Our marking-out range has no small spring dividers, and toolroom and workshop customers ask for them with every order of rules and scribers. They take a distance from a rule, step it along a line, or swing it as a circle on metal.

1. **Volume and cost.** 20,000 a year, at a factory cost of no more than 7 dollars, packed.
2. **Range.** From shut to at least 90 mm between the points.
3. **Size and mass.** Shut, it must lie in a tray 150 mm long and 75 mm wide. It is rolled between finger and thumb, so no more than 45 g.
4. **Setting.** By finger and thumb. One turn of the adjuster changes the opening by no more than 3 mm anywhere in the range, and the whole range takes no more than 50 turns. The setting must hold while the tool is stepped and swung, pressed down with up to 20 N.
5. **Points.** Sharp enough to sit in a rule's graduation, at least 45 HRC, and able to be honed again on an oilstone. Shut, they must meet within 0.2 mm, both in length and sideways.
6. **Joint.** It must take up its own wear, with nothing for the user to tighten.
7. **Rough handling.** A 40 N push on the handle, or a 0.3 N m twist on the adjuster at either end of its travel, must leave the tool usable.
8. **Life.** 50,000 full strokes.
9. **Environment.** Indoors, in a toolbox, under a film of oil. It must not rust there.
10. **Threads.** Standard metric.
11. **Maker.** Our own works, which makes small steel hand tools. It has no hot forging, and one fitter assembles each tool at a bench.

# The design

## What the range and the tray fix

The tray allows 150 mm, and a spring and handle need about 35 mm beyond the pivot. Legs of 120 mm would not fit. Legs of 80 mm, swung 32° each, open only 2 × 80 × sin 32° = 85 mm. I take 100 mm from pivot to point.

The working load is 20 N down the handle. The worst cases are 40 N there and 0.3 N m on the adjuster with the points shut. With ordinary friction I estimate that this twist pulls about 430 N along the screw.

## Spring, joint and adjuster

| Choice | Alternative | Why it loses |
|---|---|---|
| Separate bow spring pressing two legs on a loose spool | One 2 mm strip bent into bow and legs | A 60 mm bow flexing 54° for a 90 mm opening strains 2 × 0.94 / (2 × 60) = 1.6%; tempered strip returns from about 0.7% |
| The same | Riveted joint | Tight, it drags on a spring that gives little more than 1 N at the points; free, its slack grows with wear |
| One nut on a fixed screw | Screw with right- and left-hand threads | It doubles the rate, so 3 mm a turn would need a pitch of 0.33 mm |
| Screw 25 mm from the pivot | 15 mm | Even a 0.5 mm pitch gives 0.5 × 100/15 = 3.3 mm a turn |
| The same | 50 mm | For a 90 mm opening the screw ends 70 mm from the centre line; with half the bow that makes 82 mm, too wide for the tray |

## A pivot that the spring holds together

The bow's ends sit in notches 6.9 mm out from the pivot and 1.8 mm past it, on the handle side. Squeezing there presses both legs on the spool and also turns them so that the points open. The joint needs no fastener and follows the wear of its seats.

The notches move 4.1 mm closer together from shut to open. The bow must still squeeze at full opening, or it and the spool would drop out. I curl each arm 14.5° further than it sits, for an estimated 63 N shut and 21 N open. The lever about the pivot grows from 1.8 to 5.2 mm meanwhile, so the load on the nut changes much less: an estimated 5 to 8 N over the whole travel.

The bow is 0.9 mm strip, 13 mm wide at the crown, where a 3.2 mm hole takes the handle. Shut, the net section sees 63 × 19.7 / (9.8 × 0.9²/6) = 940 MPa. From there the strip tapers to 5.5 mm. Each end is a fork with a 2.1 mm slot that straddles the 2 mm leg, so the bow cannot slide off sideways.

## Legs that survive a forced nut

With 430 N at the screw and the points touching, each point carries 430 × 25/100 = 108 N. The worst section is about 20 mm from the tip, where the leg is 3.8 mm wide: 108 × 20 / (2 × 3.8²/6) = 450 MPa. That would bend soft steel, so the legs are hardened throughout and not only at the points. Legs 3 mm thick would add 10 g and bring the tool to about 48 g, over the limit.

The horns beyond the pivot slope away at 33°. At full opening each leg has swung 32.4°, and the horns still clear each other by 0.5 mm.

## Choosing the thread

The nut travels 25.3 mm, and the points move 4.0 times as fast as the nut when shut and 4.5 times when open. M4 × 0.7 gives 3.2 mm a turn at full opening, which is too coarse. M3 × 0.5 needs 51 turns for this travel, and its thinner core bends more easily where the screw overhangs. M3.5 × 0.6 gives 2.4 to 2.7 mm a turn and 42 turns. Its lead angle is atan(0.6/(π × 3.11)) = 3.5°, and oiled steel with a friction of 0.1 holds up to 6.6°. The bow keeps one flank loaded, so there is no backlash.

The screw crosses two posts that swivel in the legs. It is fixed in one and slides through the other. A loose conical washer stands between the sliding post and the nut. It keeps the nut's 11 mm rim well outboard of the leg, because that rim reaches 1.7 mm below the leg's top face.

## Twelve pieces for a hand-tool works

| Piece | Material | Process | What it asks of the shape |
|---|---|---|---|
| Leg, 2 | C45 | blank, ream, harden, grind faces and point, polish | one thickness; bevels on both faces, so one kind serves both sides |
| Spool | C45 | turn, harden, grind the groove, blacken | small flats for parting off |
| Bow spring | C67S spring strip | blank, curl, harden, temper, blacken | bends of 4 thicknesses or more; straight ends |
| Stem (handle) | C10C | head, roll thread and knurl, blacken | a plain collar and top beside the knurl |
| Posts, 2 | C10C | head, cross drill, tap one, blacken, rivet | one blank for both; soft, hollow tail |
| Screw | C10C | cut, roll thread, blacken, peen | soft ends |
| Washer, nut, ball | 11SMnPb30 | turn, blacken | bores and necks that bar tools reach |

The stem's M3 nut is a bought ISO 4032 part.

## Building it at one bench

1. Rivet a post loosely into each leg.
2. Run the screw into the tapped post and peen its end into the countersink.
3. Lay the spool in the first leg's seat, then slide the second leg's post along the screw until that leg also sits on the spool.
4. Clamp the stem to the bow. Open the legs wide and spring the bow over the horns into the notches.
5. Add the washer, small end first, then the nut.
6. Run on the ball and peen the screw's end over it.
7. Shut the legs and hone both points to one length.

## Check against the brief

1. **Cost: not costed.** Pieces, assembly and packing must be summed against 7 dollars. One leg for both sides, one post blank, a solid nut and a bought M3 nut serve it.
2. **Range: met,** 2 × 100 × sin 32.4° = 107 mm against 90.
3. **Size and mass: met.** About 135 × 63 mm shut against 150 × 75, and under 40 g against 45.
4. **Setting: rate and turns met,** at most 2.7 mm a turn against 3, and 42 turns against 50. **Holding under 20 N: missed when the tool leans.** The nut stops the legs from opening, but only the bow stops them from closing, and an inward push of less than 2 N at a point overcomes it. With 20 N on one point, a lean of 6° past its leg gives 20 × sin 6° = 2.1 N, and the handle's push at the notches adds 10 × 6.9/100 = 0.7 N. The bow must press each point outward with at least 3 N, where it now gives about 63 × 1.8/100 = 1.1 N. The tray has room for a larger one, but its mass and life must be worked out and its hold tested.
5. **Points: length met** by honing them as a pair. **Sideways missed:** a leg touches about 7 mm of the spool's heads, so the groove's 0.03 mm of play lets each point wander 0.03 × 100/7 = 0.4 mm either way, and the pair can miss by 2 × 0.03 × 100/7 = 0.9 mm. A tighter groove would add friction that the bow cannot spare, though a stronger one may overcome it. I ask the buyer whether 0.9 mm will do; if not, each spool must be ground to its own legs with 0.007 mm of play (2 × 0.007 × 100/7 = 0.2 mm), and the friction and cost worked out. Hardness and sharpness: to be tested. Honing again: met, on bevels open to the stone.
6. **Joint: met at the seats,** which the bow still presses with an estimated 21 N at full opening. **Missed at the groove's sides:** nothing takes up their wear, so a way to press the legs sideways must be worked out.
7. **Rough handling: to be tested.** The 40 N push brings the bow's crown to (63 × 19.7 + 20 × 6.9) / (9.8 × 0.9²/6) = 1,040 MPa, which tempered strip carries. The forced nut may set the screw by about half a degree. The screw also overhangs when shut: 20 N sideways on the ball gives 20 × 40/2.07 = 390 MPa, about where soft wire starts to bend. A screw of stronger wire, with ends that still peen, must be worked out.
8. **Life: to be tested.** The bow's arms reach an estimated 1,200 MPa, good for about 60,000 strokes. The stem's nut must stay tight, since a slack one raises the stress at the hole's edge. Nothing locks it in the model yet: the spigot's end, 1.7 mm proud, must be peened.
9. **Rust: to be tested.** The legs are bright and rely on the oil; the rest is blackened.
10. **Threads: met,** M3.5 × 0.6 and M3.
11. **Maker: met.** Nothing is hot forged, and one fitter can follow the order above.

The forks' clearance also lets the stem lean by an estimated 3° each way.

The model that follows still has the weaker bow and the 0.03 mm groove. I hold back its release until a stronger bow holds the leaning tool, the buyer has answered on the points and the other open items are closed.

design.py (build123d, millimetres) builds the pieces and their assembly, and ends with product, the parts list, where each made piece names the folder of its shop programs. Its other words: bodies: what moves as one, the first standing still; joins: how the copies of a body hold; joints: a tree, each at 0 in the pose drawn; holds_by: the pair that keeps a setting, or hand, or load; flexible: thin and springy; stops: copies that meet at the end of a range; loops: pins that close a linkage; springs: their two ends; order: each copy with the way it comes from, and how far; show: about six seconds of the product at work; stands: false if it is held, hung or bolted down; set: formed after fitting; yearly: how many are made in a year; spec: the ratings, loads, sizes and flows of such a product.

FILE: design.py
from math import asin, cos, degrees, radians, sin, sqrt, tan

from build123d import *


HALF_ANGLE = 15.4  # each leg's angle from the centre line, as set

# Leg: the pivot is the origin, x runs from the point to the horn, y outward
LEG_LENGTH, INNER_Y, OUTER_Y = 100, 0.8, 8.8
LEG_T = 2  # as ground
TAPER_X, TAPER_R = -35, 150
POINT_LENGTH, POINT_WIDTH = 7.5, 2.6
BEVEL_SKEW, BEVEL_ANGLE = 31, 32
HORN_ROOT, HORN_ANGLE, HORN_R = 0.8, 33, 0.4
NOTCH_SLOPE, LEAD_SLOPE, CORNER_R = 50, 40, 1  # the notch's lower flank, and its lead-in from the horn
NOTCH_X, NOTCH_Y, NOTCH_R = 1.8, 6.9, 0.5  # its root, so tight that the bow's end bears on both flanks and stands square
HOOK_SLOPE, HOOK_Y = 66, 7.5  # a steep flank under the lead-in keeps the bow in at full opening
POST_X, POST_Y = -25, 4.7
SEAT_D, POST_HOLE = 4, 3

# Spool
SPOOL_D = 7.8
SPOOL_TIP = 0.6  # a flat on each cone, for parting off
SPOOL_RIM, SPOOL_CONE = 0.8, 1.3  # heights of each head
WAIST_D, WAIST_W = SEAT_D - 0.1, LEG_T + 0.03  # ground

# Bow spring: widest at the crown, with a fork at each end that straddles the leg
BOW_D, BOW_T = 23, 0.9
BOW_W, BOW_END_W = 13, 5.5  # widths beside the hole and at the forks
BOW_TAPER, BOW_ROUND = 23, 8  # slope of its edges, which evens out the stress, and their radius at the crown
BOW_TAIL = 2.8  # straight ends for the multi-slide
BLEND_R, BLEND_ANGLE, BLEND_LAND = 4.1, 32, 1  # the crown is flat where stem and nut clamp it
FORK_DEPTH = 2.5  # the tines reach almost to the spool
FORK_W, TINE_R = LEG_T + 0.1, 0.45  # a punched slot that rocks on the ground leg, with a lead-in
BOW_HOLE = 3.2
BOW_FREE = 14.5  # degrees that each arm is curled further than it sits: a pinch of 63 N shut, 21 N open

# Stem: z = 0 is its shoulder; M3 spigot for an ISO 4032 nut
STEM_D, STEM_LENGTH, STEM_ROUND = 4.4, 13.5, 1.8
COLLAR_D, COLLAR_LENGTH, COLLAR_BLEND = 4, 1, 0.5
SPIGOT_D, SPIGOT_PITCH, SPIGOT_LENGTH = 3, 0.5, 5
HEX_AF, HEX_H = 5.5, 2.4

# Knurls: diamond on the stem, straight on the nut
KNURL_DEPTH, DIAMOND_W, DIAMOND_H = 0.2, 0.8, 1.2
STEM_ROWS, STEM_TEETH, NUT_TEETH = 13, 14, 40

# Posts: z = 0 is the face of the leg
FOOT_D, FOOT_H = 7, 0.8
POST_D, POST_CHAMFER = 6, 0.7
POST_H, SCREW_H = 7, 3.8  # heights of the top and of the screw's axis
SHANK_D, SHANK_LENGTH = POST_HOLE - 0.15, LEG_T + 0.1  # riveted loosely, so that it swivels
RIVET_D, RIVET_H, RIVET_ROUND = 4.4, 0.7, 0.5
RIVET_BORE = 1.8  # the hollow tail rolls over without swelling the shank

# Screw, M3.5 x 0.6: z = 0 is the anchor post's axis
THREAD_D, PITCH, TAP_DRILL = 3.5, 0.6, 2.9
CLEAR_D = 3.7  # bore of guide post and washer
PEEN_AT, PEEN_H = -2.3, 0.4  # one end is peened into a countersink in the post
DOME_H = 0.4  # the other is peened over the ball
TIP_CHAMFER = 0.4

# Thrust washer: a cone, with a cup for the nut's nose
WASHER_SMALL, WASHER_D, WASHER_LENGTH, WASHER_BAND = 5, 6.6, 5.5, 0.7
CUP_D = 5.5

# Adjusting nut: z = 0 is the shoulder behind its nose
NUT_D, NUT_LENGTH, NUT_CHAMFER = 11, 6.8, 0.3
NOSE_LENGTH, NOSE_GAP = 0.8, 0.1
LIP_LENGTH, NECK_R = 0.6, 1.6
FLARE_D, FLARE_AT = 7.2, 3
RIM_FROM, RIM_TO = 4.1, 5.7
BOSS_D = 8.8

# End ball, tapped through: z = 0 is its centre
BALL_AT, BALL_D = 52.8, 7
BALL_FLAT = 2.7  # from the centre to each flat
BALL_SINK = 0.3  # depth of the countersink that the screw's end fills


def opened(x, y):
    """Where a point of the anchor leg lies in the product."""
    a = radians(HALF_ANGLE)
    return x * cos(a) + y * sin(a), y * cos(a) - x * sin(a)


def flank(y, slope):
    """How far a flank of the notch lies from its centre at y."""
    return (NOTCH_R + (y - NOTCH_Y) * cos(radians(slope))) / sin(radians(slope))


HORN_X = HORN_ROOT + (OUTER_Y - INNER_Y) / tan(radians(HORN_ANGLE))
HOOK_X = NOTCH_X + flank(HOOK_Y, HOOK_SLOPE)
LEAD_X = HOOK_X + (OUTER_Y - HOOK_Y) / tan(radians(LEAD_SLOPE))
VEE_Y = NOTCH_Y - NOTCH_R * cos(radians(HOOK_SLOPE - NOTCH_SLOPE) / 2) / cos(radians(HOOK_SLOPE + NOTCH_SLOPE) / 2)
POINT, POINT_HEEL = (-LEG_LENGTH, 0), (POINT_LENGTH - LEG_LENGTH, POINT_WIDTH)
LEG_CORNERS = [(HORN_X, OUTER_Y, HORN_R), (LEAD_X, OUTER_Y, CORNER_R), (HOOK_X, HOOK_Y, CORNER_R),
               (NOTCH_X + flank(VEE_Y, HOOK_SLOPE), VEE_Y, NOTCH_R),
               (NOTCH_X - flank(OUTER_Y, NOTCH_SLOPE), OUTER_Y, CORNER_R), (TAPER_X, OUTER_Y, TAPER_R)]

BOW_R = (BOW_D - BOW_T) / 2
END_X, END_Y = opened(NOTCH_X, NOTCH_Y)
BOW_X = END_X + sqrt(BOW_R**2 - END_Y**2)
BOW_LEAD = BOW_TAIL - FORK_DEPTH - sqrt(NOTCH_R**2 - BOW_T**2 / 4)  # from the arc's end to the notch's centre
BOW_ANGLE = 180 - degrees(asin(END_Y / BOW_R) + BOW_LEAD / BOW_R)  # from the crown to each arc's end
CROWN_X = BLEND_R + (BOW_R - BLEND_R) * cos(radians(BLEND_ANGLE)) + BLEND_LAND * sin(radians(BLEND_ANGLE))
CROWN_TOP = CROWN_X + BOW_T / 2
CROWN_HALF = (BOW_R - BLEND_R) * sin(radians(BLEND_ANGLE)) - BLEND_LAND * cos(radians(BLEND_ANGLE))
TAPER_APEX = BOW_W / 2 + BOW_ROUND * (1 / cos(radians(BOW_TAPER)) - 1)

GRIP_FROM, GRIP_TO = COLLAR_LENGTH + COLLAR_BLEND, STEM_LENGTH - STEM_ROUND
LEG_Z = BOW_W / 2
FACE_Z = LEG_Z + LEG_T / 2
SCREW_Z = FACE_Z + SCREW_H
SCREW_X, ANCHOR_Y = opened(POST_X, POST_Y)
SCREW_END = BALL_AT + BALL_FLAT
DOME_D = THREAD_D + 2 * BALL_SINK
WASHER_AT = 2 * ANCHOR_Y + POST_D / 2
NUT_AT = WASHER_AT + WASHER_LENGTH + NOSE_GAP
NOSE_D = CUP_D + 2 * NOSE_GAP
SINK_D = THREAD_D + POST_D + 2 * PEEN_AT
CROSS_HOLE = Plane((0, POST_D / 2, SCREW_H), z_dir=(0, 1, 0))
STANDING = (Align.CENTER, Align.CENTER, Align.MIN)
HANGING = (Align.CENTER, Align.CENTER, Align.MAX)


def make_leg():
    with BuildPart() as leg:
        with BuildSketch() as outline:
            Polygon(POINT, (HORN_ROOT, INNER_Y), *[(x, y) for x, y, _ in LEG_CORNERS], POINT_HEEL, align=None)
            for x, y, radius in LEG_CORNERS:
                fillet(outline.vertices().sort_by_distance((x, y, 0))[0], radius)
            Circle(SEAT_D / 2, mode=Mode.SUBTRACT)
            with Locations((POST_X, POST_Y)):
                Circle(POST_HOLE / 2, mode=Mode.SUBTRACT)
        extrude(amount=LEG_T / 2, both=True)
        # The point is bevelled on both faces, so one leg serves either side
        edge = Pos(POINT) * Rot(0, 0, BEVEL_SKEW)
        split(bisect_by=Plane(edge * Rot(-BEVEL_ANGLE, 0, 0)), keep=Keep.BOTTOM)
        split(bisect_by=Plane(edge * Rot(BEVEL_ANGLE, 0, 0)), keep=Keep.TOP)
    return leg.part


def make_spool():
    inner, rim = WAIST_W / 2, WAIST_W / 2 + SPOOL_RIM
    with BuildPart() as spool:
        with BuildSketch(Plane.XZ):
            Polygon((0, 0), (WAIST_D / 2, 0), (WAIST_D / 2, inner), (SPOOL_D / 2, inner), (SPOOL_D / 2, rim),
                    (SPOOL_TIP / 2, rim + SPOOL_CONE), (0, rim + SPOOL_CONE), align=None)
            mirror(about=Plane.XZ)
        revolve(axis=Axis.Z)
    return spool.part


def bow_line():
    """The middle of the strip, from the crown to one end."""
    with BuildLine() as line:
        crown = Line((CROWN_X, 0), (CROWN_X, CROWN_HALF))
        blend = JernArc(crown @ 1, crown % 1, BLEND_R, BLEND_ANGLE)
        land = PolarLine(blend @ 1, BLEND_LAND, direction=blend % 1)
        arm = JernArc(land @ 1, land % 1, BOW_R, BOW_ANGLE - BLEND_ANGLE)
        PolarLine(arm @ 1, BOW_TAIL, direction=arm % 1)
    return line.wire()


def make_bow_spring():
    line = bow_line()
    with BuildPart() as bow:
        with BuildSketch(Plane.XZ):
            with Locations((CROWN_X, 0)):
                Rectangle(BOW_T, 2 * TAPER_APEX)
        sweep(path=line)
        with BuildPart(mode=Mode.INTERSECT):
            with BuildSketch(Plane.YZ) as lozenge:
                reach = TAPER_APEX / tan(radians(BOW_TAPER))
                Polygon((reach, 0), (0, TAPER_APEX), (-reach, 0), (0, -TAPER_APEX), align=None)
                fillet(lozenge.vertices().group_by(Axis.X)[1], BOW_ROUND)
            extrude(amount=BOW_D)
            Box(2 * BOW_D, 2 * BOW_D, BOW_END_W)
        with Locations(Pos(line @ 1) * Rot(0, 0, BOW_ANGLE)):
            Box(2 * BOW_T, 2 * FORK_DEPTH, FORK_W, mode=Mode.SUBTRACT)
        tips = bow.edges().group_by(Axis(line @ 1, line % 1))[-1]
        fillet(tips.filter_by(Plane.XY), TINE_R)
        mirror(about=Plane.XZ)
        with Locations(Plane.YZ.offset(CROWN_TOP)):
            Hole(BOW_HOLE / 2, depth=BOW_T)
    return bow.part


def make_stem():
    step = (GRIP_TO - GRIP_FROM) / (STEM_ROWS + 1)
    rows = [Pos(0, 0, GRIP_FROM + k * step) * Rot(0, 0, k * 180 / STEM_TEETH) for k in range(1, STEM_ROWS + 1)]
    with BuildPart() as diamond:
        with BuildSketch(Plane.YZ) as mouth:
            Polygon((DIAMOND_W / 2, 0), (0, DIAMOND_H / 2), (-DIAMOND_W / 2, 0), (0, -DIAMOND_H / 2), align=None)
        loft([mouth.sketch.face(), Vertex(-KNURL_DEPTH, 0, 0)])
    with BuildPart() as stem:
        with BuildSketch(Plane.XZ) as section:
            Polygon((0, 0), (COLLAR_D / 2, 0), (COLLAR_D / 2, COLLAR_LENGTH), (STEM_D / 2, GRIP_FROM),
                    (STEM_D / 2, STEM_LENGTH), (0, STEM_LENGTH), align=None)
            fillet(section.vertices().group_by(Axis.Y)[-1].sort_by(Axis.X)[-1], STEM_ROUND)
        revolve(axis=Axis.Z)
        Cylinder(SPIGOT_D / 2, SPIGOT_LENGTH, align=HANGING)
        chamfer(stem.edges().sort_by(Axis.Z)[0], TIP_CHAMFER)
        with Locations(rows), PolarLocations(STEM_D / 2, STEM_TEETH):
            add(diamond, mode=Mode.SUBTRACT)
    return stem.part


def make_stem_nut():
    with BuildPart() as nut:
        with BuildSketch():
            RegularPolygon(HEX_AF / 2, 6, major_radius=False)
            Circle(SPIGOT_D / 2, mode=Mode.SUBTRACT)
        extrude(amount=HEX_H)
    return nut.part


def plain_post():
    """What both posts share, with the rivet head as set behind the leg."""
    with BuildPart() as post:
        Cylinder(POST_D / 2, POST_H, align=STANDING)
        chamfer(post.edges().sort_by(Axis.Z)[-1], POST_CHAMFER)
        Cylinder(FOOT_D / 2, FOOT_H, align=STANDING)
        Cylinder(SHANK_D / 2, SHANK_LENGTH, align=HANGING)
        with Locations((0, 0, -SHANK_LENGTH)):
            Cylinder(RIVET_D / 2, RIVET_H, align=HANGING)
        fillet(post.edges().sort_by(Axis.Z)[0], RIVET_ROUND)
        with Locations((0, 0, -SHANK_LENGTH)):
            Cylinder(RIVET_BORE / 2, RIVET_H, align=HANGING, mode=Mode.SUBTRACT)
    return post.part


def make_anchor_post():
    with BuildPart() as post:
        add(plain_post())
        with Locations(CROSS_HOLE):
            CounterSinkHole(THREAD_D / 2, SINK_D / 2, counter_sink_angle=90)
    return post.part


def make_guide_post():
    with BuildPart() as post:
        add(plain_post())
        with Locations(CROSS_HOLE):
            Hole(CLEAR_D / 2)
    return post.part


def make_screw():
    with BuildPart() as screw:
        with BuildSketch(Plane.XZ):
            with BuildLine():
                shank = Polyline((DOME_D / 2, SCREW_END), (THREAD_D / 2, SCREW_END - BALL_SINK), (THREAD_D / 2, PEEN_AT),
                                 (THREAD_D / 2 + PEEN_H, PEEN_AT - PEEN_H), (0, PEEN_AT - PEEN_H), (0, SCREW_END + DOME_H))
                TangentArc(shank @ 1, shank @ 0, tangent=(1, 0))
            make_face()
        revolve(axis=Axis.Z)
    return screw.part


def make_thrust_washer():
    with BuildPart() as washer:
        Cone(WASHER_SMALL / 2, WASHER_D / 2, WASHER_LENGTH - WASHER_BAND, align=STANDING)
        with Locations((0, 0, WASHER_LENGTH)):
            Cylinder(WASHER_D / 2, WASHER_BAND, align=HANGING)
            CounterSinkHole(CLEAR_D / 2, CUP_D / 2, counter_sink_angle=90)
    return washer.part


def make_adjusting_nut():
    lip, flare = (WASHER_D / 2, LIP_LENGTH), (FLARE_D / 2, FLARE_AT)
    tip = (NOSE_D / 2 - NOSE_LENGTH, -NOSE_LENGTH)
    with BuildPart() as nut:
        with BuildSketch(Plane.XZ) as section:
            with BuildLine():
                Polyline(flare, (NUT_D / 2, RIM_FROM), (NUT_D / 2, RIM_TO), (BOSS_D / 2, RIM_TO), (BOSS_D / 2, NUT_LENGTH),
                         (0, NUT_LENGTH), (0, -NOSE_LENGTH), tip, (NOSE_D / 2, 0), (WASHER_D / 2, 0), lip)
                RadiusArc(lip, flare, NECK_R)
            make_face()
            for corner in ((NUT_D / 2, RIM_TO, 0), (BOSS_D / 2, NUT_LENGTH, 0)):
                chamfer(section.vertices().sort_by_distance(corner)[0], NUT_CHAMFER)
        revolve(axis=Axis.Z)
        with BuildSketch():
            with PolarLocations(NUT_D / 2, NUT_TEETH):
                RegularPolygon(KNURL_DEPTH, 4)
        extrude(amount=NUT_LENGTH, mode=Mode.SUBTRACT)
        Hole(THREAD_D / 2)
    return nut.part


def make_end_ball():
    with BuildPart() as ball:
        Sphere(BALL_D / 2)
        Box(BALL_D, BALL_D, 2 * BALL_FLAT, mode=Mode.INTERSECT)
        with Locations((0, 0, BALL_FLAT)):
            CounterSinkHole(THREAD_D / 2, DOME_D / 2, counter_sink_angle=90)
    return ball.part


if __name__ == "__main__":
    leg = make_leg()
    pivot = Pos(0, 0, LEG_Z)
    bow = Pos(BOW_X, 0, LEG_Z)
    crown = bow * Pos(CROWN_X, 0) * Rot(0, 90, 0)
    screw = Pos(SCREW_X, ANCHOR_Y, SCREW_Z) * Rot(90, 0, 0)
    assembly = Compound(children=[
        pivot * Rot(0, 0, -HALF_ANGLE) * leg,  # Leg-1
        pivot * Rot(0, 0, HALF_ANGLE) * Rot(180, 0, 0) * leg,  # Leg-2
        pivot * make_spool(),  # Spool-1
        bow * make_bow_spring(),  # Bow spring-1
        crown * Pos(0, 0, BOW_T / 2) * make_stem(),  # Stem-1
        crown * Pos(0, 0, -BOW_T / 2 - HEX_H) * make_stem_nut(),  # Stem nut-1
        Pos(SCREW_X, ANCHOR_Y, FACE_Z) * make_anchor_post(),  # Anchor post-1
        Pos(SCREW_X, -ANCHOR_Y, FACE_Z) * make_guide_post(),  # Guide post-1
        screw * make_screw(),  # Screw-1
        screw * Pos(0, 0, WASHER_AT) * make_thrust_washer(),  # Thrust washer-1
        screw * Pos(0, 0, NUT_AT) * make_adjusting_nut(),  # Adjusting nut-1
        screw * Pos(0, 0, BALL_AT) * make_end_ball(),  # End ball-1
    ])

# Degrees of the nut until the points meet, and until it meets the ball
SHUT = -2 * (ANCHOR_Y - POST_Y) / PITCH * 360
OPEN = (BALL_AT - BALL_FLAT - NUT_AT - NUT_LENGTH) / PITCH * 360
UP, ALONG = [0, 0, 1], [0, -1, 0]
PIVOT, NUT_SEAT = [0, 0, LEG_Z], [SCREW_X, ANCHOR_Y - NUT_AT, SCREW_Z]
BLACK = "blackened steel"
CARBON = "steel C45"
SOFT, FREE_CUTTING = "cold-heading steel C10C", "free-cutting steel 11SMnPb30"


def thread(male, start, end, d=THREAD_D, pitch=PITCH):
    return [{"male": male, "d": d, "pitch": pitch, "from": start, "to": end}]


product = {
    "name": "Spring dividers",
    "yearly": 20000,
    "pieces": {
        "Leg": {"folder": "leg", "material": CARBON, "finish": "polished steel"},
        "Spool": {"folder": "spool", "material": CARBON, "finish": BLACK},
        # The bow's strip is C67S, bought annealed and hardened after curling
        "Bow spring": {"folder": "bow_spring", "material": "spring steel", "finish": BLACK, "flexible": True},
        "Stem": {"folder": "stem", "material": SOFT, "finish": BLACK,
                 "threads": thread(True, [0, 0, -SPIGOT_LENGTH], [0, 0, -SPIGOT_PITCH], SPIGOT_D, SPIGOT_PITCH)},
        "Stem nut": {"bought": "ISO4032 M3", "finish": BLACK},
        "Anchor post": {"folder": "anchor_post", "material": SOFT, "finish": BLACK, "set": True,
                        "threads": thread(False, [0, -POST_D / 2, SCREW_H], [0, -PEEN_AT, SCREW_H])},
        "Guide post": {"folder": "guide_post", "material": SOFT, "finish": BLACK, "set": True},
        "Screw": {"folder": "screw", "material": SOFT, "finish": BLACK, "set": True,
                  "threads": thread(True, [0, 0, PEEN_AT], [0, 0, SCREW_END - BALL_SINK])},
        "Thrust washer": {"folder": "thrust_washer", "material": FREE_CUTTING, "finish": BLACK},
        "Adjusting nut": {"folder": "adjusting_nut", "material": FREE_CUTTING, "finish": BLACK,
                          "threads": thread(False, [0, 0, -NOSE_LENGTH], [0, 0, NUT_LENGTH])},
        "End ball": {"folder": "end_ball", "material": FREE_CUTTING, "finish": BLACK,
                     "threads": thread(False, [0, 0, -BALL_FLAT], [0, 0, BALL_FLAT - BALL_SINK])},
    },
    "bodies": {
        # The bow rides on the notches, centres itself there and shifts 2 mm either way from the spool
        "head": ["Spool-1", "Bow spring-1", "Stem-1", "Stem nut-1"],
        "anchor leg": ["Leg-1"],
        "guide leg": ["Leg-2"],
        "screw": ["Anchor post-1", "Screw-1", "End ball-1"],
        "guide": ["Guide post-1", "Thrust washer-1"],  # the washer is loose, trapped between post and nut
        "nut": ["Adjusting nut-1"],
    },
    "joins": [["Screw-1", "Anchor post-1", "stake"], ["Screw-1", "End ball-1", "stake"]],
    "joints": [
        {"name": "anchor leg", "type": "hinge", "on": "head", "moves": "anchor leg", "at": PIVOT, "axis": [0, 0, -1]},
        {"name": "guide leg", "type": "hinge", "on": "head", "moves": "guide leg", "at": PIVOT, "axis": UP},
        {"name": "swivel", "type": "hinge", "on": "anchor leg", "moves": "screw", "at": [SCREW_X, ANCHOR_Y, LEG_Z], "axis": UP},
        {"name": "guide", "type": "slide", "on": "screw", "moves": "guide", "at": [SCREW_X, -ANCHOR_Y, SCREW_Z], "axis": ALONG},
        {"name": "nut", "type": "screw", "on": "screw", "moves": "nut", "at": NUT_SEAT, "axis": ALONG, "pitch": PITCH,
         "range": [SHUT, OPEN], "holds_by": ["Adjusting nut-1", "Screw-1"]},  # a self-locking thread, loaded by the bow
    ],
    "loops": [{"between": ["guide", "guide leg"], "at": [SCREW_X, -ANCHOR_Y, LEG_Z], "axis": UP},
              # Only the bow keeps the cup on the nut's nose: the legs can be pinched away from it
              {"between": ["guide", "nut"], "at": NUT_SEAT, "axis": ALONG}],
    "stops": [{"joint": "nut", "at": SHUT, "between": ["Leg-1", "Leg-2"]},
              {"joint": "nut", "at": OPEN, "between": ["Adjusting nut-1", "End ball-1"]}],
    "springs": [{"copy": "Bow spring-1", "from": ["anchor leg", [END_X, END_Y, LEG_Z]], "to": ["guide leg", [END_X, -END_Y, LEG_Z]]}],
    "order": [
        {"put": ["Leg-1"]},
        {"put": ["Anchor post-1"], "from": UP, "travel": 10},
        {"put": ["Screw-1"], "from": ALONG, "travel": 10},
        {"put": ["Spool-1"], "from": ALONG, "travel": 10},
        {"group": "second leg", "steps": [{"put": ["Leg-2"]}, {"put": ["Guide post-1"], "from": UP, "travel": 10}]},
        {"put": ["@second leg"], "from": ALONG, "travel": 45},
        {"group": "bow", "steps": [{"put": ["Bow spring-1"]}, {"put": ["Stem-1"], "from": [1, 0, 0], "travel": 10},
                                   {"put": ["Stem nut-1"], "from": [-1, 0, 0], "travel": 8}]},
        {"put": ["@bow"], "from": [1, 0, 0], "travel": 20},  # sprung over the horns with the legs wide open
        {"put": ["Thrust washer-1"], "from": ALONG, "travel": 35},
        {"put": ["Adjusting nut-1"], "from": ALONG, "travel": 30},
        {"put": ["End ball-1"], "from": ALONG, "travel": 8},  # run on until the tip stands proud, which is then peened
    ],
    "show": [{"move": {"nut": SHUT}, "seconds": 1.7}, {"move": {"nut": OPEN}, "seconds": 3}, {"move": {"nut": 0}, "seconds": 1.5}],
    "stands": False,  # a hand tool, held by its stem
    "spec": {"size": [135, None, None], "grams": 35,
             "work": [{"drive": "nut", "by": "finger", "out": "guide", "travel": 25}],
             "loads": [{"on": "Stem-1", "newtons": 40, "way": [-1, 0, 0]}, {"joint": "nut", "newton_metres": 0.3}]},
}
